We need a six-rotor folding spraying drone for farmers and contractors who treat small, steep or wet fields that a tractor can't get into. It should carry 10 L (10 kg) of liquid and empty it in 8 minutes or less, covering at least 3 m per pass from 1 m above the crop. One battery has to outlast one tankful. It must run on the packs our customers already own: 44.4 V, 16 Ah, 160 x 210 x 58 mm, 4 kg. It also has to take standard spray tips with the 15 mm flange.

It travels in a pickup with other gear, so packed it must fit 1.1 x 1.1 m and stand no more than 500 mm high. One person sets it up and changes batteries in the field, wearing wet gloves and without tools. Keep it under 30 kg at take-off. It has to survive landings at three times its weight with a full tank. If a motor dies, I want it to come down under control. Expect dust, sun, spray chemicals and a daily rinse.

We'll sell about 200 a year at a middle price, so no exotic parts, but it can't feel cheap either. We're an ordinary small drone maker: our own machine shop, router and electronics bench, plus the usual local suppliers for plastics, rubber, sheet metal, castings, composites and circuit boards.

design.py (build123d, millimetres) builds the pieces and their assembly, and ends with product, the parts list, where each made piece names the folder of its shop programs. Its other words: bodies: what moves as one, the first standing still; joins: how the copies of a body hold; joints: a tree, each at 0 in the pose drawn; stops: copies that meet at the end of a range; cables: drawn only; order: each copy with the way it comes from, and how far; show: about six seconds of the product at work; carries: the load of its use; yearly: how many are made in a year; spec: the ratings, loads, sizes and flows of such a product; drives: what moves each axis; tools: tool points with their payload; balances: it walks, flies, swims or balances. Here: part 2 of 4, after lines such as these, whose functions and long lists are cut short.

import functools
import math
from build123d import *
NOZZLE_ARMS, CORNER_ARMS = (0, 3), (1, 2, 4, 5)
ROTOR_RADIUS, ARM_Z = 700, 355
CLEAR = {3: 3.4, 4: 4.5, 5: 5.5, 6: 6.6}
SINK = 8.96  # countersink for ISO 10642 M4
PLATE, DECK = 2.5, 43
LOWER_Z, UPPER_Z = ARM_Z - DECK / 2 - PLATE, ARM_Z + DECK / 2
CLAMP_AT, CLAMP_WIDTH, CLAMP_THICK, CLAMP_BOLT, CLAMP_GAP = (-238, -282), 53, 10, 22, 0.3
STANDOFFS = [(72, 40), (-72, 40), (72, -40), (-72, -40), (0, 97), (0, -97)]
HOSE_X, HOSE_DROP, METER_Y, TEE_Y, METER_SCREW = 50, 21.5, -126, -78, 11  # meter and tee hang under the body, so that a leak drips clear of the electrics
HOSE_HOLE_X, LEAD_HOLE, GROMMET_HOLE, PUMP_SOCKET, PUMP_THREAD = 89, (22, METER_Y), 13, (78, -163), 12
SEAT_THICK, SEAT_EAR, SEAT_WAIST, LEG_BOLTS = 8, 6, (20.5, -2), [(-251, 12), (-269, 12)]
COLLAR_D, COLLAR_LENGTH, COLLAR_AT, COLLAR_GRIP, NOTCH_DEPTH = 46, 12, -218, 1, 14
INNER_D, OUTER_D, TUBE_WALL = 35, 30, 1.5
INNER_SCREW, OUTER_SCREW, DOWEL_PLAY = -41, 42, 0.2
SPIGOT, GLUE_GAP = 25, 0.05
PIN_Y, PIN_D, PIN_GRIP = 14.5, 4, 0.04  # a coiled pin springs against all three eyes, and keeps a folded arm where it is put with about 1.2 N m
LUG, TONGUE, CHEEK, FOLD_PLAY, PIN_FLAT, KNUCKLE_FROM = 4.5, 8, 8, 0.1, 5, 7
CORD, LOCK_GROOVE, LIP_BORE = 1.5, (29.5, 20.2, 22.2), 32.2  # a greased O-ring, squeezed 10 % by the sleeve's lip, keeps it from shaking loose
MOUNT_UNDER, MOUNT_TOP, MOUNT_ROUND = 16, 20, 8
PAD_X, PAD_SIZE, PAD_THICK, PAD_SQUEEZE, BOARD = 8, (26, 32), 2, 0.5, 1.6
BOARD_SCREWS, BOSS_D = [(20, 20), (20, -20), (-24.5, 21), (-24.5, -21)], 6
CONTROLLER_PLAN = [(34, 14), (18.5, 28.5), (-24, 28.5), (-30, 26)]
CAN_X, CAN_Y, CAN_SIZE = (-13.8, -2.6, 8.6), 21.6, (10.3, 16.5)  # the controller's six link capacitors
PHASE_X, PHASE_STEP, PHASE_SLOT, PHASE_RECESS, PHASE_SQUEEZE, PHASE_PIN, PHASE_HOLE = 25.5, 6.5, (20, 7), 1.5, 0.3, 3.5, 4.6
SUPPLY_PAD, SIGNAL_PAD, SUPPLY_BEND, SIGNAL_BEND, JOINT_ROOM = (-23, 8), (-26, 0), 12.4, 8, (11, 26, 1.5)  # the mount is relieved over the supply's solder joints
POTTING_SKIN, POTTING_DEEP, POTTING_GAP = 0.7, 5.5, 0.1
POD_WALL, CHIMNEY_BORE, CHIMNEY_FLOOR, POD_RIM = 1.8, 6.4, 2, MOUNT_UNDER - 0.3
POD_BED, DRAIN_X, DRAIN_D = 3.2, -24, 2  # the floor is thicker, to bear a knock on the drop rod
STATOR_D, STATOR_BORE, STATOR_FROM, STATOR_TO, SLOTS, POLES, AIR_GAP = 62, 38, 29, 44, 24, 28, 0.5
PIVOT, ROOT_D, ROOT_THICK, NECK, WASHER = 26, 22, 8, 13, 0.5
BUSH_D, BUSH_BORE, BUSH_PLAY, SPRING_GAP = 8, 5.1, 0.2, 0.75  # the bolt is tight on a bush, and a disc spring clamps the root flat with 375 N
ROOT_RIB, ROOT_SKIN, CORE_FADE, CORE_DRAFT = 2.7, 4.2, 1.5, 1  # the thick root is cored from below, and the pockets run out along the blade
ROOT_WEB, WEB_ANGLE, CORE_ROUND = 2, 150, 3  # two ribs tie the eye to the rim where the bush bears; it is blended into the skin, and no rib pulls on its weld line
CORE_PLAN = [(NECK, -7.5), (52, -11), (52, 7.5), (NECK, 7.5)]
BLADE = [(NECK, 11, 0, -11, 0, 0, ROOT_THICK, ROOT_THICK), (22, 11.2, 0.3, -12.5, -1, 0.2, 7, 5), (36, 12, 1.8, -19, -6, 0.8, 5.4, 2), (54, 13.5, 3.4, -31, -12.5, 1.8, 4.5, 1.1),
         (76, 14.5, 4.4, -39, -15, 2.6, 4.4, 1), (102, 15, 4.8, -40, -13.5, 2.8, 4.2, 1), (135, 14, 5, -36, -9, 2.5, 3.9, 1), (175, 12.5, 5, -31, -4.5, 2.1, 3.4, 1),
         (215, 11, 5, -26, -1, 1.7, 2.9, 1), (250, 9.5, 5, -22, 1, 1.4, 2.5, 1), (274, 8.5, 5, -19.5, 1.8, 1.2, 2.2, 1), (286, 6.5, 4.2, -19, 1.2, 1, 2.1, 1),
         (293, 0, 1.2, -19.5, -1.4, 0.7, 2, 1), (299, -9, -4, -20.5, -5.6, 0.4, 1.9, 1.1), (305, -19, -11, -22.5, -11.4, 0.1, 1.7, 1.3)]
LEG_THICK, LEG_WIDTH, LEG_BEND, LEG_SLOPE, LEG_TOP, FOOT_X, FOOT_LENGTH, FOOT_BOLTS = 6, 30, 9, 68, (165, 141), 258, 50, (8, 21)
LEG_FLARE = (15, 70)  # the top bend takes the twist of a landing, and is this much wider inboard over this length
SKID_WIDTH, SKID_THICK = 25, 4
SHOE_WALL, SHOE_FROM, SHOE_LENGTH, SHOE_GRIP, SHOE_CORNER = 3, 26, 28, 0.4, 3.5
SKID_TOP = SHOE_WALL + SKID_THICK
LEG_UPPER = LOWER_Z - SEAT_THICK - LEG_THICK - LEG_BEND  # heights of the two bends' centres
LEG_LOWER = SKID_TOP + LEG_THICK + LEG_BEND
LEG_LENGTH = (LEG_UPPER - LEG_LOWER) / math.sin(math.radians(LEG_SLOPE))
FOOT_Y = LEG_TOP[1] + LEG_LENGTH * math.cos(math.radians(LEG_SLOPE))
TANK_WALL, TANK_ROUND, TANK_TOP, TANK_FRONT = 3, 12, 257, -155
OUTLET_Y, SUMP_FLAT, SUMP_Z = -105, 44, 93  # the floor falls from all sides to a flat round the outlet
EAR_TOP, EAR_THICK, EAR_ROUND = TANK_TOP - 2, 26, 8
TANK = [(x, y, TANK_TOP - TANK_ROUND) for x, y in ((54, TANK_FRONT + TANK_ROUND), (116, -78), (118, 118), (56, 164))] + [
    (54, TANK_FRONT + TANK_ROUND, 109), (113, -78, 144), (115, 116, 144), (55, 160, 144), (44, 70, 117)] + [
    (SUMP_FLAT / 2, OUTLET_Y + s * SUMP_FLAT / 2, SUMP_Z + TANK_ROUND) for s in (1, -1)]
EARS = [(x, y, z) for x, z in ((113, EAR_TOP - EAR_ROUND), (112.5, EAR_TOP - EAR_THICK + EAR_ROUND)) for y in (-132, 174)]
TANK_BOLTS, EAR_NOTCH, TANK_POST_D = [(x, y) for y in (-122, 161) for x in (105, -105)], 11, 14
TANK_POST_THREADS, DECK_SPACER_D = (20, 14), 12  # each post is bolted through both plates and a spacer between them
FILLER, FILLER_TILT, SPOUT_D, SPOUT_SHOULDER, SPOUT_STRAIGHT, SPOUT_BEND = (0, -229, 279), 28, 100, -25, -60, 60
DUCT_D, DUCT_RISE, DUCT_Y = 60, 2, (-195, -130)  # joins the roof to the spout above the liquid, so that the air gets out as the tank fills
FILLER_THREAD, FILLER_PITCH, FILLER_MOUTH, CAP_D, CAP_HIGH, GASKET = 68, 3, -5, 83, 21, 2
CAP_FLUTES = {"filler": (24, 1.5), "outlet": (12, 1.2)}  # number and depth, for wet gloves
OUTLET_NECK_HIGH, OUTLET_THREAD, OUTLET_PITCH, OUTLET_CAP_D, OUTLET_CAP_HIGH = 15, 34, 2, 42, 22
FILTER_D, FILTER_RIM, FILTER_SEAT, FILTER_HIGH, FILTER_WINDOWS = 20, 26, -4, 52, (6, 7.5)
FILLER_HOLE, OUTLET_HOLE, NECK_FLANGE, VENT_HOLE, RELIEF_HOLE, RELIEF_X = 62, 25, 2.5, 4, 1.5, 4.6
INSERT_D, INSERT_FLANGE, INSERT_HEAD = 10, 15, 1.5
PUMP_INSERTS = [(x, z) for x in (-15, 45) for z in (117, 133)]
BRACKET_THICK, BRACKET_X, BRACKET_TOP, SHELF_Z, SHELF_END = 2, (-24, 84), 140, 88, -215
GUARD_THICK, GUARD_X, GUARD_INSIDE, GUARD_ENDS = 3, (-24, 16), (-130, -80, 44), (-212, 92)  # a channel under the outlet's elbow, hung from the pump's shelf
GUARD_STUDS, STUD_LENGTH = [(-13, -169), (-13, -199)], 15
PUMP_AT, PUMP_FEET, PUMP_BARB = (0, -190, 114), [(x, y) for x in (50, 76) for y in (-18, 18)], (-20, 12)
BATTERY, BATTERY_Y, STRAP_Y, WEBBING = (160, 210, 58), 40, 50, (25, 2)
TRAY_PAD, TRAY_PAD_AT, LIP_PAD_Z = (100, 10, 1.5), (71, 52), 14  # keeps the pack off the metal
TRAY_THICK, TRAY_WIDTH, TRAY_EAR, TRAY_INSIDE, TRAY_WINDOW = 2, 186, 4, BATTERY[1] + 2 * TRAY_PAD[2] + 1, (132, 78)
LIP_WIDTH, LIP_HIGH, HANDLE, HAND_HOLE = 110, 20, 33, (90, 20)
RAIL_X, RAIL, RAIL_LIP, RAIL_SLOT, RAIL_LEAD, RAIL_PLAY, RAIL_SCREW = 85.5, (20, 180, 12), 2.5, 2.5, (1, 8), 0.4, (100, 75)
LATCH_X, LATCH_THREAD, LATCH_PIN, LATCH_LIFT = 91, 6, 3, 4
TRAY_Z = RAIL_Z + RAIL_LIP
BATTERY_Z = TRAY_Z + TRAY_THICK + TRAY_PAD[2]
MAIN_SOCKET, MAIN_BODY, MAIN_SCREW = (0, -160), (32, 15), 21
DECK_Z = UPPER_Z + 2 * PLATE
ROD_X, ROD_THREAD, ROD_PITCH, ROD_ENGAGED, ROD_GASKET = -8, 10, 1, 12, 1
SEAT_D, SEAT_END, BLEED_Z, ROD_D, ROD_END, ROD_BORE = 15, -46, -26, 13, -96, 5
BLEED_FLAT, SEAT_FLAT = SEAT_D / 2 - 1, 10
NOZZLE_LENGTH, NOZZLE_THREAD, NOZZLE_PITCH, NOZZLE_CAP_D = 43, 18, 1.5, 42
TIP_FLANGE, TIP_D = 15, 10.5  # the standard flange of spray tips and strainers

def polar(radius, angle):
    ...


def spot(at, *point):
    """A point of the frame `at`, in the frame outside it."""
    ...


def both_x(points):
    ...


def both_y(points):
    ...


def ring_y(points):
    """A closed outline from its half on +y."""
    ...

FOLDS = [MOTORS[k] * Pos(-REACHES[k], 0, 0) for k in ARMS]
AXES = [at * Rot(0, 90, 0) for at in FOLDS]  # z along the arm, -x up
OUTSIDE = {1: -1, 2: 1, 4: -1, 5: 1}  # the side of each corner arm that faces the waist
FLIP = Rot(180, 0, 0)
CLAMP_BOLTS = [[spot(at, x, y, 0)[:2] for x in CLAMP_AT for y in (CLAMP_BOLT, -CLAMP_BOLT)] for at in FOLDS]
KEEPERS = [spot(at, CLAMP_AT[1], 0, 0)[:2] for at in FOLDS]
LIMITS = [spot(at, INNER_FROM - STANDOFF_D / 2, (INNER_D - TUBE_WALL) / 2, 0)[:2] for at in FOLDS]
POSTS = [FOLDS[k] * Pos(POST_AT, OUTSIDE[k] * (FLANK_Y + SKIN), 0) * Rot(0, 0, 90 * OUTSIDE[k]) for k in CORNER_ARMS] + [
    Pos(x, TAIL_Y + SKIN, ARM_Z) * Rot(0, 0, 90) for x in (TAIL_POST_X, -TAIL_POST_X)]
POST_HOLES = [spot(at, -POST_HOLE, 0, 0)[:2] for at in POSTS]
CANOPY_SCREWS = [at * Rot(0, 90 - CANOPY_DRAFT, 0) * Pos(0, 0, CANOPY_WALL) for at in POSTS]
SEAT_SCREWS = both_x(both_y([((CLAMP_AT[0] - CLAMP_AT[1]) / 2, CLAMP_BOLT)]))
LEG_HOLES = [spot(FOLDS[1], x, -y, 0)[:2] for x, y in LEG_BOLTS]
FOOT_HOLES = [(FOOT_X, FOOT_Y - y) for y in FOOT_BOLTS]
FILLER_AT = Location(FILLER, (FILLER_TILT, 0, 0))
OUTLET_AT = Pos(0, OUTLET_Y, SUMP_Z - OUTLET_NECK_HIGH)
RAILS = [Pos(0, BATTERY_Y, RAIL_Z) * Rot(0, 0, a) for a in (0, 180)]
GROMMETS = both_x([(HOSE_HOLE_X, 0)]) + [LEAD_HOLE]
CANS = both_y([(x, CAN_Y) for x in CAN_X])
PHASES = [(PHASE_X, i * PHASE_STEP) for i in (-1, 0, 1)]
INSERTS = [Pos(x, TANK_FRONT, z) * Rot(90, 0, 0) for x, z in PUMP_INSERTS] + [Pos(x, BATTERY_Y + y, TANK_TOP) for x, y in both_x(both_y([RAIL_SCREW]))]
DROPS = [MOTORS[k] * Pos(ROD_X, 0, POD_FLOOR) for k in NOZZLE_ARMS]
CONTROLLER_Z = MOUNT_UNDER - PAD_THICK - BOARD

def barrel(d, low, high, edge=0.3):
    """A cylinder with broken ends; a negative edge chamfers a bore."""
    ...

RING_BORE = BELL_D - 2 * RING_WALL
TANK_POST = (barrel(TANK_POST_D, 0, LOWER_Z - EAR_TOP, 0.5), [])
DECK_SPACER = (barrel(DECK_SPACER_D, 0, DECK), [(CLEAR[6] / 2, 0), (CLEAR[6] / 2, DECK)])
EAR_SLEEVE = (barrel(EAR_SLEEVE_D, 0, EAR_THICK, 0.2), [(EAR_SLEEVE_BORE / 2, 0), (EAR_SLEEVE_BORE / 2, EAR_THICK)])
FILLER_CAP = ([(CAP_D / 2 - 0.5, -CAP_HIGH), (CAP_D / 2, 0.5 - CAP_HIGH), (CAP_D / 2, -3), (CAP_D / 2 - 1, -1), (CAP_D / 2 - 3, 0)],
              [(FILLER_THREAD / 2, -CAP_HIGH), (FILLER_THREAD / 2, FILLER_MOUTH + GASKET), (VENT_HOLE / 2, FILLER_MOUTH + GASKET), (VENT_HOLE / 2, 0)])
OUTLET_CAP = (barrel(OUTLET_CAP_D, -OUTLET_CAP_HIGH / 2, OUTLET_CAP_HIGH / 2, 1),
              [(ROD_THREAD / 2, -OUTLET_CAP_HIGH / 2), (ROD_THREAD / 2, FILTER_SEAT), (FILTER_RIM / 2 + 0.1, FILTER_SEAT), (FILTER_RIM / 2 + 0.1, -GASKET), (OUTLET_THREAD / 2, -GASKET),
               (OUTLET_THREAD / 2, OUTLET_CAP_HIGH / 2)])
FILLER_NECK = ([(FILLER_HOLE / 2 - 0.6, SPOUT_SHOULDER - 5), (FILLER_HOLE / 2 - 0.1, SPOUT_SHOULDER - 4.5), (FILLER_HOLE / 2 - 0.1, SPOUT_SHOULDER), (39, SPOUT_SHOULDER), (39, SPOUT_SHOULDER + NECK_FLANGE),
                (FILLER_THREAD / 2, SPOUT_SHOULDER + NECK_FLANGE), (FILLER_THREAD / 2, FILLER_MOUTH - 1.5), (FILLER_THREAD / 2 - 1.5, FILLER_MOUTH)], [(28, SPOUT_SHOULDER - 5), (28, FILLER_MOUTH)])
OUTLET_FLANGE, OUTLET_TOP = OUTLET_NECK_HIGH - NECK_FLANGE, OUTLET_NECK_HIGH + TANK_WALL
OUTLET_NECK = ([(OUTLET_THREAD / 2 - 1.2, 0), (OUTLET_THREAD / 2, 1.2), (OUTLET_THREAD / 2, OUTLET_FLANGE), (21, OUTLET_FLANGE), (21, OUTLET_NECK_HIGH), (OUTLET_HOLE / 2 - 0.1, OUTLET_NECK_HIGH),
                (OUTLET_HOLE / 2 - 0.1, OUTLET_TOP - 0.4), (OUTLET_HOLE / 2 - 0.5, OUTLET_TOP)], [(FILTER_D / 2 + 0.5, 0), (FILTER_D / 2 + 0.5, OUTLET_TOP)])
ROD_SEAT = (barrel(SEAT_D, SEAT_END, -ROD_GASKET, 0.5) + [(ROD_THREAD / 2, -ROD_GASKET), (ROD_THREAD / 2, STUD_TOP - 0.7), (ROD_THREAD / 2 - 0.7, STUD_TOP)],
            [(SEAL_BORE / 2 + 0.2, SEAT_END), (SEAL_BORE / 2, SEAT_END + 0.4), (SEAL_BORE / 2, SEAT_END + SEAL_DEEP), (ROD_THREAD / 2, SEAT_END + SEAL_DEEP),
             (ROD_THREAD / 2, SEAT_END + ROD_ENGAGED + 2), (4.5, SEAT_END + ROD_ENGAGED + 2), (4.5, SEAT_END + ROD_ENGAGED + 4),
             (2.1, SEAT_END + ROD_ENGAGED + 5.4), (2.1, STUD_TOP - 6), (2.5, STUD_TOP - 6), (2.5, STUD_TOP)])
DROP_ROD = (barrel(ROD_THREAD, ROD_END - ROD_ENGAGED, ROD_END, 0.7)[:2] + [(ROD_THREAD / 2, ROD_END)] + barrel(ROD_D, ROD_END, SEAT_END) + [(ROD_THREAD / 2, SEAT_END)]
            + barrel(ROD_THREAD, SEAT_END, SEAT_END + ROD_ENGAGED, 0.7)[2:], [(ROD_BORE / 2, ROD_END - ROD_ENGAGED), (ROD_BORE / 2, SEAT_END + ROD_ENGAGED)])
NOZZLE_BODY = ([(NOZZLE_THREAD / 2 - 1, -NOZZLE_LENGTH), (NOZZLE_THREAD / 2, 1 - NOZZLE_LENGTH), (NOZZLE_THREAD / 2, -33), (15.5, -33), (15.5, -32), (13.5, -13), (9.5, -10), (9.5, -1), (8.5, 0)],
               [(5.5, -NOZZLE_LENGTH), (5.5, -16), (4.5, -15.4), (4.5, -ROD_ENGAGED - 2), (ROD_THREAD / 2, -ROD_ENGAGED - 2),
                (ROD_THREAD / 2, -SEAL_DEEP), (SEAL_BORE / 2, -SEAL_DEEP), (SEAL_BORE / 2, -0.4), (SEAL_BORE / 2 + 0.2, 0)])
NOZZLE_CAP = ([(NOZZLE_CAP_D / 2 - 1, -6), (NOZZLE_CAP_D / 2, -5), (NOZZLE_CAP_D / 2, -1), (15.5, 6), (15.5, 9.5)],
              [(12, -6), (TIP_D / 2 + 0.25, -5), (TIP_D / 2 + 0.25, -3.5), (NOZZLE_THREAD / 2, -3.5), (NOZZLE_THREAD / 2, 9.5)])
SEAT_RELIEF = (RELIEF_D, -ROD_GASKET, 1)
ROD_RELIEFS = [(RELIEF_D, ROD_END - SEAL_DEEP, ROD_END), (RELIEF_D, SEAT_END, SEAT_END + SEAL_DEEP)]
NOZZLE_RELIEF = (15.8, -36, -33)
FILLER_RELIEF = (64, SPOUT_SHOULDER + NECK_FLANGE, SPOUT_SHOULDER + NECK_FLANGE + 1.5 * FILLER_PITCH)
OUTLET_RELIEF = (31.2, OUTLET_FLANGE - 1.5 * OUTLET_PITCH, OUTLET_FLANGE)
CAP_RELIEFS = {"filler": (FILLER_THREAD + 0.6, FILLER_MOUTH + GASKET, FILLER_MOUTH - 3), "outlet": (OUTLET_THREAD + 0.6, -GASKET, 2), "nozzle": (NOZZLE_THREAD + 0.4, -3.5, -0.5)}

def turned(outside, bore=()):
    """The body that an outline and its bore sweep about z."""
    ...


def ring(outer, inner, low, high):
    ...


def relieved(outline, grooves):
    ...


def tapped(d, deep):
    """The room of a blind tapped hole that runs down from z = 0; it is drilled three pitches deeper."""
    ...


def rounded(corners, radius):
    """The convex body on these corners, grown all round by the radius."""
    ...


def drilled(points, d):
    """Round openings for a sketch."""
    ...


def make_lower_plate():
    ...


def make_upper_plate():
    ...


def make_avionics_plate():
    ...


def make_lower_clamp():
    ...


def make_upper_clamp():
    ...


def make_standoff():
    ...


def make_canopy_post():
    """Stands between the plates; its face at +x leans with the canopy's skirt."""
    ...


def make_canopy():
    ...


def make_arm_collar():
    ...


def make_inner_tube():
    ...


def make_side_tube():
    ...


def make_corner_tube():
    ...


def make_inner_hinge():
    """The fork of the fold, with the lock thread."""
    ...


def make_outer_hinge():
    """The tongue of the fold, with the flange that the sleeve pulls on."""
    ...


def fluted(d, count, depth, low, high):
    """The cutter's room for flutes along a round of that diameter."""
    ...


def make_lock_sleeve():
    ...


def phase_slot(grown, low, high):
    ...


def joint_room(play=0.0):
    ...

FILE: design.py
def blade_rows(count=46):
    """Rows at even steps, on curves that pass through the given ones without overshooting them."""
    steps = [math.dist(a[:5], b[:5]) for a, b in zip(BLADE, BLADE[1:])]
    rates = [[(v - u) / h for u, v in zip(a, b)] for a, b, h in zip(BLADE, BLADE[1:], steps)]
    slopes = [rates[0], *([2 * p * q / (p + q) if p * q > 0 else 0 for p, q in zip(a, b)] for a, b in zip(rates, rates[1:])), rates[-1]]
    rows = []
    for i in range(count):
        s, k = i * sum(steps) / (count - 1), 0
        while k < len(steps) - 1 and s > steps[k]:
            s, k = s - steps[k], k + 1
        t, h = s / steps[k], steps[k]
        rows.append([(1 + 2 * t) * (1 - t) ** 2 * a + t * (1 - t) ** 2 * h * p + t * t * (3 - 2 * t) * b + t * t * (t - 1) * h * q
                     for a, b, p, q in zip(BLADE[k], BLADE[k + 1], slopes[k], slopes[k + 1])])
    return rows


def blade_line(row, hand, side):
    """A curve across a blade from the leading edge: its back (side 1), mean line (0) or face (-1)."""
    x, front, front_z, rear, rear_z, camber, thick, edge = row
    shares, points = (0, 0.06, 0.16, 0.3, 0.48, 0.66, 0.84, 1), []
    for u in shares:
        belly = math.sin(math.pi * u ** 0.65)
        points.append((x, hand * (front + (rear - front) * u), front_z + (rear_z - front_z) * u + camber * 4 * u * (1 - u) + side * (edge + (thick - edge) * belly) / 2))
    return Edge.make_spline(points, parameters=shares)


def blade_root():
    with BuildPart() as part:
        with BuildSketch():
            Circle(ROOT_D / 2)
            Rectangle(NECK, ROOT_D, align=(Align.MIN, Align.CENTER))
            Circle((BUSH_D + BUSH_PLAY) / 2, mode=Mode.SUBTRACT)
        extrude(amount=ROOT_THICK / 2, both=True)
    return part.part


@functools.cache
def blade_form(hand):
    sections = []
    for row in blade_rows():
        back, face = (blade_line(row, hand, side) for side in (1, -1))
        sections.append(Face(Wire([back, Edge.make_line(back @ 1, face @ 1), face, Edge.make_line(face @ 0, back @ 0)])))
    with BuildPart() as part:
        loft(sections)
        add(blade_root())
    return part.part


def blade_core(hand):
    """What the mould takes out of the root: it leaves a skin, a rim, the eye and two ribs."""
    inside, eye, flare = ROOT_D / 2 - ROOT_RIB, (BUSH_D + BUSH_PLAY) / 2 + ROOT_RIB, ROOT_THICK * math.tan(math.radians(CORE_DRAFT))
    with BuildPart() as core:
        add(Pos(0, 0, -ROOT_SKIN) * Rot(0, CORE_FADE, 0) * blade_form(hand))
        with Locations((0, 0, -ROOT_THICK / 2)):
            Cone(eye - flare, eye + flare, 2 * ROOT_THICK, mode=Mode.SUBTRACT)
        fillet(core.edges(Select.NEW).sort_by(Axis.Z)[-1], CORE_ROUND)
        with BuildSketch(Plane.XY.offset(-ROOT_THICK)):
            Polygon(*[(x, hand * y) for x, y in [(0, -inside), *CORE_PLAN, (0, inside)]][::hand], align=None)
            Circle(inside)
            for angle in (WEB_ANGLE, -WEB_ANGLE):
                Rectangle(ROOT_D / 2, ROOT_WEB, rotation=angle, align=(Align.MIN, Align.CENTER), mode=Mode.SUBTRACT)
        extrude(amount=1.5 * ROOT_THICK, taper=CORE_DRAFT, mode=Mode.INTERSECT)
    return core.part


def blade(hand):
    with BuildPart() as part:
        add(blade_form(hand))
        add(blade_core(hand), mode=Mode.SUBTRACT)
    return part.part


def make_anticlockwise_blade():
    return blade(1)


def make_clockwise_blade():
    return blade(-1)


# Undercarriage
def make_leg_seat():
    """Lies under a corner arm's clamps and is held by their screws; turned end for end, it suits the other side."""
    middle, half = sum(CLAMP_AT) / 2, (CLAMP_AT[0] - CLAMP_AT[1]) / 2
    with BuildPart() as part:
        with BuildSketch():
            RectangleRounded(2 * (half + SEAT_EAR), 2 * (CLAMP_BOLT + SEAT_EAR), SEAT_EAR)
            with Locations((0, SEAT_WAIST[0] + 20), (0, SEAT_WAIST[1] - 20)):
                RectangleRounded(2 * (half - SEAT_EAR), 40, SEAT_EAR, mode=Mode.SUBTRACT)
            add(drilled([(x - middle, y) for x, y in LEG_BOLTS], 5), mode=Mode.SUBTRACT)
        extrude(amount=SEAT_THICK)
        with Locations(*[Pos(x, y) * FLIP for x, y in SEAT_SCREWS]):
            CounterSinkHole(CLEAR[4] / 2, SINK / 2, SEAT_THICK, 90)
    return part.part


def leg_tab():
    """Corners of the tab that bolts to the seat, from the bend inward."""
    (x, y), (hole_x, hole_y), inner = LEG_TOP, LEG_HOLES[1], LEG_TOP[0] - LEG_WIDTH / 2 - LEG_FLARE[0]
    return [(inner, y), (x + LEG_WIDTH / 2, y), (x + LEG_WIDTH / 2, y - 16), (hole_x + 14, hole_y - 10), (inner, hole_y - 10)]


def leg_side():
    """Corners of the sloping part, as x and the distance from the upper bend."""
    x, half, (wider, length) = LEG_TOP[0], LEG_WIDTH / 2, LEG_FLARE
    return [(x - half - wider, 0), (x + half, 0), (FOOT_X + half, LEG_LENGTH), (FOOT_X - half, LEG_LENGTH), (x - half + (FOOT_X - x) * length / LEG_LENGTH, length)]


def make_leg():
    """The right rear leg, which is also the left front one."""
    (x, y), wider, outer = LEG_TOP, LEG_FLARE[0], LEG_BEND + LEG_THICK
    normal = Vector(0, *polar(1, 90 - LEG_SLOPE))
    slope = Plane(Vector(0, y, LEG_UPPER) + normal * LEG_BEND, x_dir=(-1, 0, 0), z_dir=normal)
    with BuildPart() as part:
        with BuildSketch(Plane.XY.offset(LEG_UPPER + LEG_BEND)) as tab:
            Polygon(*leg_tab()[::-1], align=None)
            fillet(tab.vertices().group_by(Axis.Y)[0], 6)
            add(drilled(LEG_HOLES, CLEAR[5]), mode=Mode.SUBTRACT)
        extrude(amount=LEG_THICK, dir=(0, 0, 1))
        with BuildSketch(slope):
            Polygon(*[(-u, -v) for u, v in leg_side()], align=None)
        extrude(amount=LEG_THICK, dir=normal)
        for centre, width, start, angle in (((x - wider / 2, y, LEG_UPPER), LEG_WIDTH + wider, 90 - LEG_SLOPE, LEG_SLOPE), ((FOOT_X, FOOT_Y, LEG_LOWER), LEG_WIDTH, -90, 180 - LEG_SLOPE)):
            with BuildSketch(Plane(centre, x_dir=(0, *polar(1, start)), z_dir=(0, *polar(1, start + 90)))):
                with Locations((outer - LEG_THICK / 2, 0)):
                    Rectangle(LEG_THICK, width)
            revolve(axis=Axis(centre, (1, 0, 0)), revolution_arc=angle)
        with BuildSketch(Plane.XY.offset(SKID_TOP)) as foot:
            with Locations((FOOT_X, FOOT_Y)):
                Rectangle(LEG_WIDTH, FOOT_LENGTH, align=(Align.CENTER, Align.MAX))
            fillet(foot.vertices().group_by(Axis.Y)[0], 6)
            add(drilled(FOOT_HOLES, CLEAR[4]), mode=Mode.SUBTRACT)
        extrude(amount=LEG_THICK)
    return part.part


def make_mirrored_leg():
    with BuildPart() as part:
        add(mirror(make_leg(), Plane.YZ, mode=Mode.PRIVATE))
    return part.part


SKID_LENGTH = 2 * round(FOOT_Y)
SHOE = (LEG_WIDTH - SHOE_GRIP + 2 * SHOE_WALL, SKID_THICK + LEG_THICK - SHOE_GRIP + 2 * SHOE_WALL)


def make_skid():
    with BuildPart() as part:
        Box(SKID_WIDTH, SKID_LENGTH, SKID_THICK, align=(Align.CENTER, Align.CENTER, Align.MIN))
        with Locations(*[Pos(0, y) * FLIP for _, y in both_y(FOOT_HOLES)]):
            CounterSinkHole(CLEAR[4] / 2, SINK / 2, SKID_THICK, 90)
    return part.part


def make_shoe():
    """A rubber sleeve over the end of a foot and the skid under it; it lies along y."""
    with BuildPart() as part:
        with BuildSketch(Plane.XZ):
            RectangleRounded(*SHOE, SHOE_CORNER)
            RectangleRounded(*(size - 2 * SHOE_WALL for size in SHOE), SHOE_CORNER - SHOE_WALL, mode=Mode.SUBTRACT)
        extrude(amount=SHOE_LENGTH / 2, both=True)
    return part.part


# Tank
@functools.cache
def tank_form(wall):
    """The tank as moulded, shut all round; with a wall, the room inside it."""
    spout = SPOUT_D / 2 - wall
    start = FILLER_AT * Pos(0, 0, SPOUT_STRAIGHT)
    bend = Axis(spot(start, 0, SPOUT_BEND, 0), (1, 0, 0))
    with BuildPart() as filler:
        add(ring(2 * spout, 0, SPOUT_STRAIGHT, SPOUT_SHOULDER - wall))
        fillet(filler.edges().sort_by(Axis.Z)[-1], 9 - wall)
    with BuildPart() as duct:
        with BuildSketch(Plane.XY.offset(TANK_TOP + DUCT_RISE - DUCT_D / 2)):
            SlotCenterPoint((0, sum(DUCT_Y) / 2), (0, DUCT_Y[1]), DUCT_D - 2 * wall)
            split(bisect_by=Plane.YZ)
        revolve(axis=Axis((0, 0, TANK_TOP + DUCT_RISE - DUCT_D / 2), (0, 1, 0)))
    with BuildPart() as part:
        add(rounded(both_x(TANK), TANK_ROUND - wall))
        add(rounded(both_x(EARS), EAR_ROUND - wall))
        if wall:
            fillet(part.edges(Select.NEW), 0.8 * wall)  # the melt rounds the inside of a sharp corner
        with BuildSketch(Plane(start)):
            Circle(spout)
        revolve(axis=bend, revolution_arc=110 - FILLER_TILT)
        if wall:
            fillet(part.edges(Select.NEW), wall)
        add(FILLER_AT * filler.part)
        add(duct.part)
        with BuildSketch(Plane.XY.offset(EAR_TOP - EAR_THICK)):
            with Locations(*[(x + math.copysign(20, x), y) for x, y in TANK_BOLTS]):
                SlotCenterToCenter(40, EAR_NOTCH + 2 * wall)
        extrude(amount=EAR_THICK, mode=Mode.SUBTRACT)
    return part.part


def make_tank():
    with BuildPart() as part:
        add(tank_form(0))
        add(tank_form(TANK_WALL), mode=Mode.SUBTRACT)
        with Locations(FILLER_AT * Pos(0, 0, SPOUT_SHOULDER)):
            Cylinder(FILLER_HOLE / 2, 4 * TANK_WALL, mode=Mode.SUBTRACT)
        with Locations((0, OUTLET_Y, SUMP_Z)):
            Cylinder(OUTLET_HOLE / 2, 4 * TANK_WALL, mode=Mode.SUBTRACT)
        with Locations(*INSERTS):
            Cylinder(INSERT_D / 2, 4 * TANK_WALL, mode=Mode.SUBTRACT)
    return part.part


def make_filler_neck():
    """Spin-welded into the spout."""
    return relieved(FILLER_NECK, [FILLER_RELIEF])


def make_outlet_neck():
    """Spin-welded into the sump."""
    return relieved(OUTLET_NECK, [OUTLET_RELIEF])


def make_tank_post():
    with BuildPart() as part:
        add(turned(*TANK_POST))
        add(FLIP * tapped(6, TANK_POST_THREADS[0]), mode=Mode.SUBTRACT)
        add(Pos(0, 0, LOWER_Z - EAR_TOP) * tapped(6, TANK_POST_THREADS[1]), mode=Mode.SUBTRACT)
    return part.part


def make_deck_spacer():
    return turned(*DECK_SPACER)


def make_ear_sleeve():
    return turned(*EAR_SLEEVE)


def threaded_cap(outline, relief):
    d, *span = CAP_RELIEFS[relief]
    with BuildPart() as part:
        add(turned(*outline))
        add(ring(d, 0, *sorted(span)), mode=Mode.SUBTRACT)
    return part.part


def make_filler_cap():
    """A valve in its middle lets air in, and out through the two small holes."""
    with BuildPart() as part:
        add(threaded_cap(FILLER_CAP, "filler"))
        add(fluted(CAP_D, *CAP_FLUTES["filler"], -CAP_HIGH, 0), mode=Mode.SUBTRACT)
        with Locations(*both_x([(RELIEF_X, 0)])):
            Hole(RELIEF_HOLE / 2, CAP_HIGH)
    return part.part


def make_outlet_cap():
    with BuildPart() as part:
        add(threaded_cap(OUTLET_CAP, "outlet"))
        add(fluted(OUTLET_CAP_D, *CAP_FLUTES["outlet"], -OUTLET_CAP_HIGH / 2, OUTLET_CAP_HIGH / 2), mode=Mode.SUBTRACT)
    return part.part


BRACKET_BACK = TANK_FRONT - INSERT_HEAD
BRACKET_FEET = [(PUMP_AT[0] + x, PUMP_AT[1] + y) for x, y in PUMP_FEET]


def make_pump_bracket():
    t = BRACKET_THICK
    with BuildPart() as part:
        with BuildSketch(Plane.YZ.offset(BRACKET_X[0])) as section:
            Polygon((BRACKET_BACK, BRACKET_TOP), (BRACKET_BACK - t, BRACKET_TOP), (BRACKET_BACK - t, SHELF_Z), (SHELF_END, SHELF_Z), (SHELF_END, SHELF_Z - t), (BRACKET_BACK, SHELF_Z - t), align=None)
            fillet(section.vertices().sort_by_distance((BRACKET_BACK - t, SHELF_Z))[0], t)
            fillet(section.vertices().sort_by_distance((BRACKET_BACK, SHELF_Z - t))[0], 2 * t)
        extrude(amount=BRACKET_X[1] - BRACKET_X[0])
        fillet(part.edges().filter_by(Axis.Z).group_by(Axis.Y)[0] + part.edges().filter_by(Axis.Y).group_by(Axis.Z)[-1], 5)
        with BuildSketch(Plane.XZ):
            add(drilled(PUMP_INSERTS, CLEAR[4]))
        extrude(amount=-SHELF_END, mode=Mode.SUBTRACT)
        with BuildSketch():
            add(drilled(BRACKET_FEET, CLEAR[3]))
            add(drilled(GUARD_STUDS, 5))
        extrude(amount=SHELF_Z, mode=Mode.SUBTRACT)
    return part.part


def make_outlet_guard():
    """Its rear edge ends just under the tank's floor, which backs it against a knock from below."""
    t, (front, rear, floor), (start, end), top = GUARD_THICK, GUARD_INSIDE, GUARD_ENDS, SHELF_Z - BRACKET_THICK
    with BuildPart() as part:
        with BuildSketch(Plane.YZ.offset(GUARD_X[0])) as section:
            Polygon((start, top), (start, top - t), (front - t, top - t), (front - t, floor - t), (rear + t, floor - t), (rear + t, end), (rear, end), (rear, floor), (front, floor), (front, top), align=None)
            for corner in ((front - t, top - t), (front, floor), (rear, floor)):
                fillet(section.vertices().sort_by_distance(corner)[0], t)
            for corner in ((front, top), (front - t, floor - t), (rear + t, floor - t)):
                fillet(section.vertices().sort_by_distance(corner)[0], 2 * t)
        extrude(amount=GUARD_X[1] - GUARD_X[0])
        fillet(part.edges().filter_by(Axis.Z).group_by(Axis.Y)[0] + part.edges().filter_by(Axis.Y).group_by(Axis.Z)[-1], 5)
        with BuildSketch():
            add(drilled(GUARD_STUDS, CLEAR[5]))
        extrude(amount=SHELF_Z, mode=Mode.SUBTRACT)
    return part.part


# Battery bay
TRAY_FLAT = TRAY_INSIDE / 2 - TRAY_THICK  # where the lips' bends begin


def tray_floor():
    half, end = TRAY_WIDTH / 2, TRAY_FLAT - 2
    side = [(LIP_WIDTH / 2, -TRAY_FLAT), (LIP_WIDTH / 2, -end), (half - 4, -end), (half, 12 - end), (half, RAIL[1] / 2), (half + TRAY_EAR, RAIL[1] / 2), (half + TRAY_EAR, end - 3),
            (half + TRAY_EAR - 3, end), (LIP_WIDTH / 2, end), (LIP_WIDTH / 2, TRAY_FLAT)]
    with BuildSketch() as floor:
        Polygon(*side, *[(-x, y) for x, y in side[::-1]], align=None)
        with Locations((half, 0)):
            SlotCenterToCenter(2 * (half - LATCH_X + 0.2), LATCH_PIN + 0.4, mode=Mode.SUBTRACT)
        with Locations(*both_x(both_y([(BATTERY[0] / 2 + WEBBING[1] / 2, STRAP_Y)]))):
            SlotCenterToCenter(WEBBING[0] + 1, 2 * WEBBING[1] + 1, rotation=90, mode=Mode.SUBTRACT)
        with Locations(*both_y([(0, STRAP_Y - 4)])):
            RectangleRounded(*TRAY_WINDOW, 12, mode=Mode.SUBTRACT)
    return floor.sketch


def tray_flap(length, hand_hole=False):
    """The flat of the front lip or of the handle, from its bend on."""
    with BuildSketch() as flap:
        Rectangle(LIP_WIDTH, length, align=(Align.CENTER, Align.MIN))
        fillet(flap.vertices().group_by(Axis.Y)[-1], 5)
        if hand_hole:
            with Locations((0, length / 2)):
                SlotOverall(*HAND_HOLE, mode=Mode.SUBTRACT)
    return flap.sketch


def make_battery_tray():
    t, inside = TRAY_THICK, TRAY_INSIDE / 2
    with BuildPart() as part:
        extrude(tray_floor(), t)
        for s in (-1, 1):
            with BuildSketch(Plane.XZ.offset(-s * TRAY_FLAT)):
                Rectangle(LIP_WIDTH, t, align=(Align.CENTER, Align.MIN))
            revolve(axis=Axis((0, s * TRAY_FLAT, 2 * t), (s, 0, 0)), revolution_arc=90)
        with BuildSketch(Plane((0, -inside, 2 * t), x_dir=(1, 0, 0), z_dir=(0, -1, 0))):
            add(tray_flap(LIP_HIGH - 2 * t))
        extrude(amount=t)
        with BuildSketch(Plane.XY.offset(LIP_HIGH)) as rear_lip:
            with Locations((0, inside)):
                Rectangle(LIP_WIDTH, t, align=(Align.CENTER, Align.MIN))
        extrude(amount=2 * t - LIP_HIGH)
        revolve(rear_lip.sketch.faces(), Axis((0, inside + 2 * t, LIP_HIGH), (-1, 0, 0)), 90)
        with BuildSketch(Plane((0, inside + 2 * t, LIP_HIGH + t))):
            add(tray_flap(HANDLE, hand_hole=True))
        extrude(amount=t)
    return part.part


def make_tray_rail():
    """The right rail; turned end for end, it is the left one."""
    (width, length, high), (flare, lead), middle = RAIL, RAIL_LEAD, RAIL_LIP + RAIL_SLOT / 2
    groove = [(y, RAIL_SLOT / 2 + more) for y, more in ((-length / 2, flare), (lead - length / 2, 0), (length / 2 - lead, 0), (length / 2, flare))]
    with BuildPart() as part:
        with Locations((RAIL_X, 0)):
            Box(width, length, high, align=(Align.MIN, Align.CENTER, Align.MIN))
        with BuildSketch(Plane.YZ):
            Polygon(*[(y, middle + z) for y, z in ring_y(groove)[::-1]], align=None)
        extrude(amount=TRAY_WIDTH / 2 + RAIL_PLAY, mode=Mode.SUBTRACT)
        with BuildSketch():
            add(drilled(both_y([RAIL_SCREW]), CLEAR[4]))
            add(drilled([(LATCH_X, 0)], LATCH_THREAD))
        extrude(amount=high, mode=Mode.SUBTRACT)
    return part.part


# Drop nozzle
def make_rod_seat():
    """Passes through the pod's floor; the screw in its side lets the air out."""
    with BuildPart() as part:
        add(relieved(ROD_SEAT, [SEAT_RELIEF]))
        with BuildSketch(Plane.YZ):
            add(drilled([(0, BLEED_Z)], 4))
        extrude(amount=SEAT_D, mode=Mode.SUBTRACT)
        with Locations((BLEED_FLAT, 0, BLEED_Z)):
            Box(SEAT_D, SEAT_D, SEAT_FLAT, align=(Align.MIN, Align.CENTER, Align.CENTER), mode=Mode.SUBTRACT)
    return part.part


def make_drop_rod():
    return relieved(DROP_ROD, ROD_RELIEFS)


def make_nozzle_body():
    return relieved(NOZZLE_BODY, [NOZZLE_RELIEF])


def make_nozzle_cap():
    return threaded_cap(NOZZLE_CAP, "nozzle")


# Bought parts
HEADS = {"button": {3: (5.7, 1.65), 4: (7.6, 2.2), 5: (9.5, 2.75), 6: (10.5, 3.3)}, "cap": {3: (5.5, 3), 4: (7, 4), 6: (10, 6)}}


@functools.cache
def screw(kind, d, length):
    shank = [(0.38 * d, -length), (d / 2, 0.12 * d - length)]
    if kind in HEADS:
        wide, high = HEADS[kind][d]
        crown = [(wide / 2, 0.15 * high), (0.45 * wide, 0.42 * high), (0.36 * wide, 0.75 * high), (0.22 * wide, high)] if kind == "button" else [(wide / 2, 0.9 * high), (0.45 * wide, high)]
        head = [(d / 2, 0), (wide / 2, 0)] + crown
    else:
        high, head = 0, [(d / 2, (d - SINK) / 2), (SINK / 2, 0)] if kind == "sunk" else [(d / 2, 0)]
    with BuildPart() as part:
        add(turned(shank + head))
        with BuildSketch(Plane.XY.offset(high)):
            RegularPolygon((0.4 if kind == "cap" else 0.26 if kind == "set" else 0.31) * d, 6, major_radius=False)
        extrude(amount=-0.38 * d, mode=Mode.SUBTRACT)
    return part.part


def nut(d, flats, high, collar=0.0):
    with BuildPart() as part:
        with BuildSketch():
            RegularPolygon(flats / 2, 6, major_radius=False)
        extrude(amount=high)
        if collar:
            add(ring(0.94 * flats, 0, high, high + collar))
        Hole(d / 2, 2 * (high + collar))
    return part.part

def o_ring(bore):
    with BuildPart() as part:
        Torus((bore + CORD) / 2, CORD / 2)
    return part.part


def make_disc_spring():
    return ring(16, BUSH_D + BUSH_PLAY, 0, SPRING_GAP)


def make_phase_plug():
    """Moulded on the stator's leads. The motor's base squeezes its rim into the mount, which seals the slot; the controller is pushed on to its pins."""
    with BuildPart() as part:
        add(phase_slot(PHASE_RECESS - 0.2, MOUNT_TOP - PHASE_RECESS, MOUNT_TOP + PHASE_SQUEEZE))
        add(phase_slot(0.1, MOUNT_TOP - PHASE_SQUEEZE, MOUNT_TOP + PHASE_SQUEEZE), mode=Mode.SUBTRACT)
        add(phase_slot(-0.05, CONTROLLER_Z + BOARD, MOUNT_TOP - PHASE_SQUEEZE))
        with Locations(*PHASES):
            add(turned(barrel(PHASE_PIN, CONTROLLER_Z - 4, MOUNT_UNDER, 0.6)))
    return part.part


def make_phase_socket():
    with BuildPart() as part:
        add(phase_slot(-0.4, CONTROLLER_Z - POTTING_DEEP + POTTING_SKIN, CONTROLLER_Z))
        with Locations(*PHASES):
            add(ring(PHASE_HOLE - 2 * GLUE_GAP, 0, CONTROLLER_Z, CONTROLLER_Z + BOARD))
            add(ring(PHASE_PIN, 0, CONTROLLER_Z - 4.3, CONTROLLER_Z + BOARD), mode=Mode.SUBTRACT)
    return part.part


def make_potting():
    """Clear resin, cast round the controller and the ends of its leads."""
    low, top, back = CONTROLLER_Z - POTTING_DEEP, MOUNT_UNDER - POTTING_GAP, CONTROLLER_Z + BOARD
    with BuildPart() as part:
        with BuildSketch(Plane.XY.offset(low)):
            Polygon(*ring_y(CONTROLLER_PLAN), align=None)
            offset(amount=POTTING_SKIN)
        extrude(amount=top - low)
        add(joint_room(POTTING_GAP))
        with BuildSketch(Plane.XY.offset(low + POTTING_SKIN)):
            Polygon(*ring_y(CONTROLLER_PLAN), align=None)
        extrude(amount=back - low - POTTING_SKIN, mode=Mode.SUBTRACT)
        with BuildSketch(Plane.XY.offset(back)):
            with Locations((CAN_X[1], 0)):
                Rectangle(CAN_X[2] - CAN_X[0] + CAN_SIZE[0], 2 * CAN_Y + CAN_SIZE[0])
        extrude(amount=top - back - 2 * POTTING_GAP, mode=Mode.SUBTRACT)
        with BuildSketch(Plane.XY.offset(back)):  # left bare for the pad and the bosses
            with Locations((PAD_X, 0)):
                Rectangle(*PAD_SIZE)
            add(drilled(BOARD_SCREWS, BOSS_D + 0.4))
        extrude(amount=PAD_THICK, mode=Mode.SUBTRACT)
        add(phase_slot(-0.05, back, top), mode=Mode.SUBTRACT)
        with BuildSketch(Plane.XY.offset(low)):  # the pod's bosses, the capacitors and the leads stand out of it
            add(drilled(BOARD_SCREWS, CHIMNEY_BORE + 2 * POD_WALL))
            with Locations(*CANS):
                Rectangle(CAN_SIZE[0] + 0.3, CAN_SIZE[0] + 0.3)
            add(drilled(both_y([(SUPPLY_PAD[0] - 1.2, SUPPLY_PAD[1])]), 5.5))
            add(drilled([(SIGNAL_PAD[0] - 1.8, 0)], 4))
        extrude(amount=POTTING_SKIN, mode=Mode.SUBTRACT)
    return part.part


def make_stator():
    """Laminated stack with a coil on each tooth."""
    middle, stack = (STATOR_FROM + STATOR_TO) / 2, STATOR_TO - STATOR_FROM
    with BuildPart() as part:
        with BuildSketch(Plane.XY.offset(STATOR_FROM)):
            Circle(STATOR_D / 2)
            Circle(STATOR_D / 2 - 1, mode=Mode.SUBTRACT)
            with PolarLocations(STATOR_D / 2, SLOTS, 180 / SLOTS):
                Rectangle(4, 2, mode=Mode.SUBTRACT)
            with PolarLocations((STATOR_D + STATOR_BORE) / 4, SLOTS):
                Rectangle((STATOR_D - STATOR_BORE) / 2 - 1, 2.6)
            Circle(STATOR_BORE / 2 + 2)
            Circle(STATOR_BORE / 2, mode=Mode.SUBTRACT)
        extrude(amount=stack)
        with BuildSketch(*[Plane(Rot(0, 0, 360 * i / SLOTS) * Location((STATOR_BORE / 2 + 2.8, 0, middle), (0, 90, 0))) for i in range(SLOTS)]):
            SlotOverall(stack + 6, 5.4)
        extrude(amount=7.4)
    return part.part


def make_magnet_set():
    """Arc magnets in a comb that spaces them."""
    with BuildPart() as part:
        add(ring(RING_BORE - 2 * GLUE_GAP, STATOR_D + 2 * AIR_GAP, STATOR_FROM - 1.5, STATOR_TO))
        with BuildSketch(Plane.XY.offset(STATOR_FROM)):
            with PolarLocations(RING_BORE / 2 - 2, POLES):
                Rectangle(6, 1.2)
        extrude(amount=STATOR_TO - STATOR_FROM, mode=Mode.SUBTRACT)
    return part.part


def block(length, width, high, corner=3.0, edge=0.0, low=0.0):
    with BuildPart() as part:
        with BuildSketch(Plane.XY.offset(low)):
            RectangleRounded(length, width, corner)
        extrude(amount=high)
        if edge:
            chamfer(part.edges().group_by(Axis.Z)[-1], edge)
    return part.part


def make_flight_controller():
    with BuildPart() as part:
        add(block(48, 72, 19, 4, 2))
        with Locations(*both_x([(24, 0, 9)])):
            Box(1, 50, 9, mode=Mode.SUBTRACT)  # rows of sockets
    return part.part


def make_antenna():
    return turned([(20, 0), (20, 2), (6, 4), (6, 20), (29, 22), (30, 24), (30, 31), (26, 35), (12, 37)])


def keyed(length, width, low, high):
    """The outline of a power plug: two corners are cut off, so that it goes in one way only."""
    with BuildPart() as part:
        with BuildSketch(Plane.XY.offset(low)) as outline:
            Rectangle(length, width)
            chamfer(outline.vertices().group_by(Axis.X)[-1], width / 3)
        extrude(amount=high - low)
    return part.part


ARM_PLUG_TOP, MAIN_TOP, MAIN_MOUTH, MAIN_END, MAIN_FLANGE, MAIN_PINS, MAIN_CATCH = 22, 12, -9, -21, 8, 16, -6.5


def make_arm_socket():
    return keyed(15.6, 8.2, 0, 14) - keyed(13.6, 6.2, 7, 14)


def make_arm_plug():
    return keyed(15.6, 8.2, 14, ARM_PLUG_TOP) + keyed(13.64, 6.24, 7, 14)


def make_main_socket():
    with BuildPart() as part:
        add(block(*MAIN_BODY, MAIN_TOP - MAIN_MOUTH, low=MAIN_MOUTH))
        add(block(2 * MAIN_SCREW + 9, MAIN_BODY[1] + 2, MAIN_FLANGE))
        add(keyed(28, 11, MAIN_MOUTH, 2), mode=Mode.SUBTRACT)
        with Locations((0, -MAIN_BODY[1] / 2, MAIN_CATCH - 0.1)):
            Box(10, 1.8, 3, align=(Align.CENTER, Align.CENTER, Align.MIN), mode=Mode.SUBTRACT)
        with Locations(*both_x([(MAIN_SCREW, 0)])):
            Hole(1.5, MAIN_FLANGE + 1)
    return part.part


def make_main_plug():
    """Its latch hooks into the socket; the thumb presses the latch's tail to free it."""
    face = -MAIN_BODY[1] / 2
    with BuildPart() as part:
        add([block(*MAIN_BODY, MAIN_MOUTH - MAIN_END, low=MAIN_END), keyed(28.04, 11.04, MAIN_MOUTH, 2)])
        with BuildSketch(Plane.YZ):
            Polygon((face, MAIN_END + 5), (face, MAIN_END + 6.2), (face - 1, MAIN_END + 6.2), (face - 1, MAIN_CATCH), (face + 0.7, MAIN_CATCH), (face - 1, MAIN_CATCH + 3),
                    (face - 2.4, MAIN_CATCH + 3), (face - 2.4, MAIN_END - 4), (face - 1, MAIN_END - 4), (face - 1, MAIN_END + 5), align=None)
        extrude(amount=4, both=True)
    return part.part


PUMP_SOCKET_TOP, PUMP_SOCKET_END, PUMP_PLUG_END = 10, -11, -42


def make_pump_socket():
    d = PUMP_THREAD
    return turned([(7.5, PUMP_SOCKET_END), (7.5, -3), (9, -3), (9, 0), (d / 2, 0), (d / 2, PUMP_SOCKET_TOP)], [(d / 2, PUMP_SOCKET_END), (d / 2, -3), (0, -3), (0, PUMP_SOCKET_TOP)])


def make_pump_plug():
    return turned([(4.5, PUMP_PLUG_END), (6.5, PUMP_PLUG_END + 12), (6.5, PUMP_SOCKET_END - 9), (7.5, PUMP_SOCKET_END - 9), (7.5, PUMP_SOCKET_END), (PUMP_THREAD / 2, PUMP_SOCKET_END), (PUMP_THREAD / 2, -4)])


LATCH_ENGAGED, LATCH_BODY = RAIL[2] - RAIL_LIP - RAIL_SLOT, 12


def make_latch_body():
    bore = LATCH_PIN + 0.1
    with BuildPart() as part:
        add([ring(LATCH_THREAD, bore, -LATCH_ENGAGED, 0), nut(bore, 8, LATCH_BODY)])
        add(ring(5.1, 0, 2, 4 + LATCH_LIFT), mode=Mode.SUBTRACT)
    return part.part


def make_latch_pin():
    tip, pin = -LATCH_ENGAGED - RAIL_SLOT - 1, LATCH_PIN / 2
    return turned([(pin - 0.5, tip), (pin, tip + 0.5), (pin, 2), (2.5, 2), (2.5, 4), (pin, 4), (pin, LATCH_BODY + 0.2), (4, LATCH_BODY + 0.2), (4, LATCH_BODY + 6),
                   (8, LATCH_BODY + 8), (8, LATCH_BODY + 11), (6, LATCH_BODY + 12)])


def make_battery():
    with BuildPart() as part:
        Box(*BATTERY, align=(Align.CENTER, Align.CENTER, Align.MIN))
        fillet(part.edges(), 4)
    return part.part


def make_battery_strap():
    under = BATTERY_Z - TRAY_Z
    with BuildPart() as part:
        with BuildSketch(Plane.XZ):
            with Locations((0, (BATTERY[2] - under) / 2)):
                RectangleRounded(BATTERY[0] + 2 * WEBBING[1], BATTERY[2] + under + 2 * WEBBING[1], 1.5 + WEBBING[1])
                RectangleRounded(BATTERY[0], BATTERY[2] + under, 1.5, mode=Mode.SUBTRACT)
        extrude(amount=WEBBING[0] / 2, both=True)
    return part.part


INSERT_FLOOR, FITTING_THREAD = -8.5, 8.5


def make_tank_insert():
    """Spin-welded by its flange and closed at its inner end, so that the tank stays tight."""
    spigot, end = INSERT_D / 2 - 0.1, INSERT_FLOOR - 2
    return turned([(spigot - 0.5, end), (spigot, end + 0.5), (spigot, 0), (INSERT_FLANGE / 2, 0), (INSERT_FLANGE / 2, INSERT_HEAD)], [(0, end), (0, INSERT_FLOOR), (2, INSERT_FLOOR), (2, INSERT_HEAD)])


def make_vent_valve():
    """Its bill hangs in the tank and lets air in; its umbrella lies on the cap's two small holes and lets pressure out."""
    under, stem, rim = FILLER_MOUTH + GASKET, VENT_HOLE / 2, RELIEF_X + 2.4
    return turned([(1.1, under - 6), (stem, under - 1), (3.5, under - 1), (3.5, under), (stem, under), (stem, 0), (rim, 0), (rim, 0.4), (stem, 1.2)], [(0.5, under - 6), (0.9, under - 1), (0.9, 1.2)])


def make_filter():
    """A plain stem through the neck, and windows of mesh from the tank's floor up."""
    (count, width), radius, sill = FILTER_WINDOWS, FILTER_D / 2, OUTLET_TOP - FILTER_SEAT
    with BuildPart() as part:
        add(turned([(FILTER_RIM / 2, 0), (FILTER_RIM / 2, 2), (radius, 2), (radius, FILTER_HIGH)], [(radius - 1.5, 0), (radius - 1.5, FILTER_HIGH - 1.5), (0, FILTER_HIGH - 1.5), (0, FILTER_HIGH)]))
        with Locations((0, 0, sill)):
            with PolarLocations(radius, count):
                Box(6, width, FILTER_HIGH - 3 - sill, align=(Align.CENTER, Align.CENTER, Align.MIN), mode=Mode.SUBTRACT)
    return part.part


def make_guard_stud():
    """Pressed into the pump's shelf from above; its thread begins under the shelf."""
    grip = (5 + PIN_GRIP) / 2
    return turned([(2, -STUD_LENGTH), (2.5, 0.5 - STUD_LENGTH), (2.5, -BRACKET_THICK), (grip, -BRACKET_THICK), (grip, 0), (3.9, 0), (3.9, 1.1)])


def make_wing_nut():
    with BuildPart() as part:
        add(ring(10, 0, 0, 8))
        with Locations((0, 0, 3)):
            Box(26, 3, 10, align=(Align.CENTER, Align.CENTER, Align.MIN))
        add(ring(5, 0, -1, 14), mode=Mode.SUBTRACT)
    return part.part


def pipe(d, start, end):
    return Solid.make_cylinder(d / 2, math.dist(start, end), Plane(start, z_dir=Vector(end) - Vector(start)))


def elbow(thread, engaged, bore, body, rise, reach):
    """A push-in elbow on a stud; its mouth faces -x."""
    with BuildPart() as part:
        add(ring(thread, 0, -engaged, 0))
        add(nut(bore, round(body), 4))
        add(ring(body - 1, 0, 4, rise + body / 2 + 0.5))
        add(pipe(body, (0, 0, rise), (-reach, 0, rise)))
        add([pipe(bore, (0, 0, -engaged), (0, 0, rise + bore)), pipe(bore - 0.5, (0, 0, rise), (-reach, 0, rise))], mode=Mode.SUBTRACT)
    return part.part


ROD_ELBOW, OUTLET_ELBOW = (5, 4.5, 3, 10.4, 10, 14), (ROD_THREAD, 6.5, 6, 14, 11.5, 20)
PUMP_MOTOR = (38, 90, 42)


def make_pump():
    (start, end, d), (tip, spread), foot = PUMP_MOTOR, PUMP_BARB, SHELF_Z - PUMP_AT[2]
    with BuildPart() as part:
        with BuildSketch(Plane.YZ):
            RectangleRounded(48, 48, 9)
        extrude(amount=start)
        add(pipe(d, (start, 0, 0), (end, 0, 0)))
        add(Pos((PUMP_FEET[0][0] + PUMP_FEET[-1][0]) / 2, 0) * block(38, 46, 8, low=foot))
        with BuildSketch(Plane.YZ):
            SlotCenterToCenter(2 * spread, 15)  # valve chambers
            add(drilled([(0, 19), (18, 16), (-18, 16), (16, -18), (-16, -18)], 5.5))  # cover screws
        extrude(amount=-3)
        with Locations(*[Location((0, y, 0), (0, -90, 0)) for y in (spread, -spread)]):
            add(ring(10, 0, 0, 9))
            add(Pos(0, 0, 9) * nut(5, 12, -tip - 9))  # clamps the hose on its barb
        add([pipe(5, (tip, y, 0), (10, y, 0)) for y in (spread, -spread)], mode=Mode.SUBTRACT)
        add(pipe(36, (6, 0, 0), (12, 0, 0)), mode=Mode.SUBTRACT)  # pumping chamber
        add([pipe(24, (18, 0, 0), (30, 0, 0)), pipe(5.1, (30, 0, 0), (end - 3, 0, 0)), pipe(29, (start + 6, 0, 0), (end - 8, 0, 0))], mode=Mode.SUBTRACT)
        add(pipe(3, (24, 0, 0), (24, 0, -30)), mode=Mode.SUBTRACT)  # drain of the crank case
        add([pipe(3, (x, y, foot), (x, y, foot + 7.5)) for x, y in PUMP_FEET], mode=Mode.SUBTRACT)
    return part.part


def make_pump_shaft():
    """Armature, shaft and eccentric."""
    start, end, _ = PUMP_MOTOR
    return pipe(5, (20, 0, 0), (end - 3.1, 0, 0)) + pipe(28, (start + 6.1, 0, 0), (end - 8.1, 0, 0)) + pipe(16, (20, 0, 2), (28, 0, 2))


METER_PORT, METER_HIGH, TEE_PORT = 24, 29, 15


def make_flow_meter():
    with BuildPart() as part:
        add(turned(barrel(32, 0, METER_HIGH, 1)))
        add(pipe(14, (0, -METER_PORT, HOSE_DROP), (0, METER_PORT, HOSE_DROP)))
        add(pipe(5, (0, -METER_PORT, HOSE_DROP), (0, METER_PORT, HOSE_DROP)), mode=Mode.SUBTRACT)
        add([pipe(3, (x, 0, 0), (x, 0, FITTING_THREAD)) for x in (METER_SCREW, -METER_SCREW)], mode=Mode.SUBTRACT)
    return part.part


def make_hose_tee():
    run, stem = ((-TEE_PORT, 0, HOSE_DROP), (TEE_PORT, 0, HOSE_DROP)), ((0, 0, HOSE_DROP), (0, -TEE_PORT, HOSE_DROP))
    with BuildPart() as part:
        add(block(METER_SCREW + 8, 8, HOSE_DROP))
        add([pipe(12, *run), pipe(14, *stem)])
        add([pipe(5, *run), pipe(4.5, *stem)], mode=Mode.SUBTRACT)
        add([pipe(3, (x, 0, 0), (x, 0, FITTING_THREAD)) for x in (METER_SCREW / 2, -METER_SCREW / 2)], mode=Mode.SUBTRACT)
    return part.part


def make_strainer():
    return turned([(TIP_FLANGE / 2, -1.5), (TIP_FLANGE / 2, 0), (5, 0), (5, 21), (3, 23)], [(2, -1.5), (2, 23)])


def make_spray_tip():
    with BuildPart() as part:
        add(turned([(3.5, -9), (TIP_D / 2, -7.5), (TIP_D / 2, -3.5), (TIP_FLANGE / 2, -3.5), (TIP_FLANGE / 2, -1.5)], [(0.7, -9), (0.7, -6.5), (2, -5), (2, -1.5)]))
        with BuildSketch(Plane.YZ):
            Polygon((-1, -9), (1, -9), (0, -7), align=None)  # the slit spreads the fan across the line of flight
        extrude(amount=TIP_D, both=True, mode=Mode.SUBTRACT)
    return part.part


def make_pod_plug():
    return turned([(6, -1), (7, 0), (ROD_THREAD / 2 + 0.15, 0), (ROD_THREAD / 2 + 0.15, POD_BED), (5.8, POD_BED), (4.5, POD_BED + 2)])


def make_grommet():
    seat = GROMMET_HOLE / 2
    return turned([(seat - 0.3, -2), (seat + 0.9, -0.6), (seat + 0.9, 0), (seat, 0), (seat, PLATE), (seat + 2, PLATE), (seat + 2, PLATE + 1), (seat + 1, PLATE + 2)],
                  [(4.6, -2), (4.2, 0), (4.2, PLATE), (5.3, PLATE + 2)])


AVIONICS_AT = {"power module": (-34, -66), "pump controller": (34, -66), "receiver": (-50, 64)}
AVIONICS_SIZE = {"power module": (35, 50, 15), "pump controller": (34, 47, 24), "receiver": (28, 44, 13)}
ON_DECK = {name: Pos(x, y, DECK_Z) for name, (x, y) in AVIONICS_AT.items()}
LEGS = [Rot(0, 0, 0), Rot(0, 0, 180)]
SEATS = [FOLDS[k] * Pos(sum(CLAMP_AT) / 2, 0, LOWER_Z - ARM_Z - SEAT_THICK) * Rot(0, 0, 0 if OUTSIDE[k] > 0 else 180) for k in CORNER_ARMS]
NOZZLES = [at * Pos(0, 0, ROD_END - NOZZLE_LENGTH) for at in DROPS]
BLEEDS = [at * Location((BLEED_FLAT, 0, BLEED_Z), (0, 90, 0)) for at in DROPS]
HUNG = Rot(0, 180, 0)
SHOES = both_x(both_y([(FOOT_X, FOOT_Y - SHOE_FROM - SHOE_LENGTH / 2)]))
TRAY_PADS = [Pos(x, BATTERY_Y + y, TRAY_Z + TRAY_THICK) * Rot(0, 0, 90) for x, y in both_x(both_y([TRAY_PAD_AT]))] + [
    Location((0, BATTERY_Y + s * TRAY_INSIDE / 2, TRAY_Z + LIP_PAD_Z), (90 * s, 0, 0)) for s in (1, -1)]
LATCH_AT = RAILS[0] * Pos(LATCH_X, 0, RAIL[2])
OUTLET_ELBOW_AT = OUTLET_AT * Pos(0, 0, OUTLET_CAP[0][0][1]) * FLIP


def down(points, z, at=Location()):
    """Places for screws that go in from above."""
    return [at * Pos(x, y, z) for x, y in points]


def up(points, z, at=Location()):
    return [place * FLIP for place in down(points, z, at)]


def copies(shape, places):
    return [place * shape for place in places]


if __name__ == "__main__":
    assembly = Compound(children=[
        Pos(0, 0, LOWER_Z) * make_lower_plate(),  # Lower plate-1
        Pos(0, 0, UPPER_Z) * make_upper_plate(),  # Upper plate-1
        Pos(0, 0, UPPER_Z + PLATE) * make_avionics_plate(),  # Avionics plate-1
        *copies(make_grommet(), down(GROMMETS, LOWER_Z)),  # Grommet
        Pos(*PUMP_SOCKET, LOWER_Z) * make_pump_socket(),  # Pump socket-1
        Pos(*PUMP_SOCKET, LOWER_Z + PLATE) * nut(PUMP_THREAD, 18, 6),  # Socket nut-1
        Pos(*PUMP_SOCKET, LOWER_Z) * make_pump_plug(),  # Pump plug-1
        *copies(make_standoff(), down(LIMITS + STANDOFFS, LOWER_Z + PLATE)),  # Standoff
        *copies(make_canopy_post(), POSTS),  # Canopy post
        *copies(screw("button", 3, 8), up(LIMITS + STANDOFFS + POST_HOLES, LOWER_Z)),  # Lower screw
        *copies(screw("button", 3, 8), down(LIMITS + POST_HOLES, UPPER_Z + PLATE)),  # Upper screw
        *copies(screw("button", 3, 10), down(STANDOFFS, DECK_Z)),  # Avionics screw
        *copies(make_lower_clamp(), [at * Pos(0, 0, x) * Rot(0, 0, -90) for at in AXES for x in CLAMP_AT]),  # Lower clamp
        *copies(make_upper_clamp(), [at * Pos(0, 0, x) * Rot(0, 0, 90) for at in AXES for x in CLAMP_AT]),  # Upper clamp
        *copies(screw("button", 4, 35), down(sum(CLAMP_BOLTS, []), UPPER_Z + PLATE)),  # Clamp screw
        *copies(screw("button", 4, 10), up([p for k in NOZZLE_ARMS for p in CLAMP_BOLTS[k]], LOWER_Z)),  # Clamp foot screw
        *copies(screw("sunk", 4, 20), up([p for k in CORNER_ARMS for p in CLAMP_BOLTS[k]], LOWER_Z - SEAT_THICK)),  # Seat screw
        *copies(screw("button", 4, 10), down(KEEPERS, UPPER_Z + PLATE)),  # Retaining screw
        Location() * make_canopy(),  # Canopy-1
        *copies(screw("button", 3, 8), CANOPY_SCREWS),  # Canopy screw
        *copies(make_arm_collar(), [at * Pos(0, 0, COLLAR_AT) for at in AXES]),  # Arm collar
        *copies(make_inner_tube(), AXES),  # Inner tube
        *copies(make_inner_hinge(), AXES),  # Inner hinge
        *copies(screw("button", 4, 6), [at * Pos(INNER_SCREW, 0, INNER_D / 2) for at in FOLDS]),  # Inner cross screw
        *copies(turned(barrel(PIN_D + PIN_GRIP, 0, 2 * CHEEK), [(PIN_D / 2 - 0.75, 0), (PIN_D / 2 - 0.75, 2 * CHEEK)]), [at * Pos(0, PIN_Y, -CHEEK) for at in FOLDS]),  # Hinge pin
        *copies(make_outer_hinge(), AXES),  # Outer hinge
        *copies(o_ring(LOCK_GROOVE[0]), [at * Pos(0, 0, sum(LOCK_GROOVE[1:]) / 2) for at in AXES]),  # Lock ring
        *copies(make_lock_sleeve(), AXES),  # Lock sleeve
        *copies(make_side_tube(), [AXES[k] for k in NOZZLE_ARMS]),  # Side tube
        *copies(make_corner_tube(), [AXES[k] for k in CORNER_ARMS]),  # Corner tube
        *copies(screw("set", 3, 4), [at * Pos(OUTER_SCREW, 0, OUTER_D / 2 - 0.4) for at in FOLDS]),  # Outer cross screw
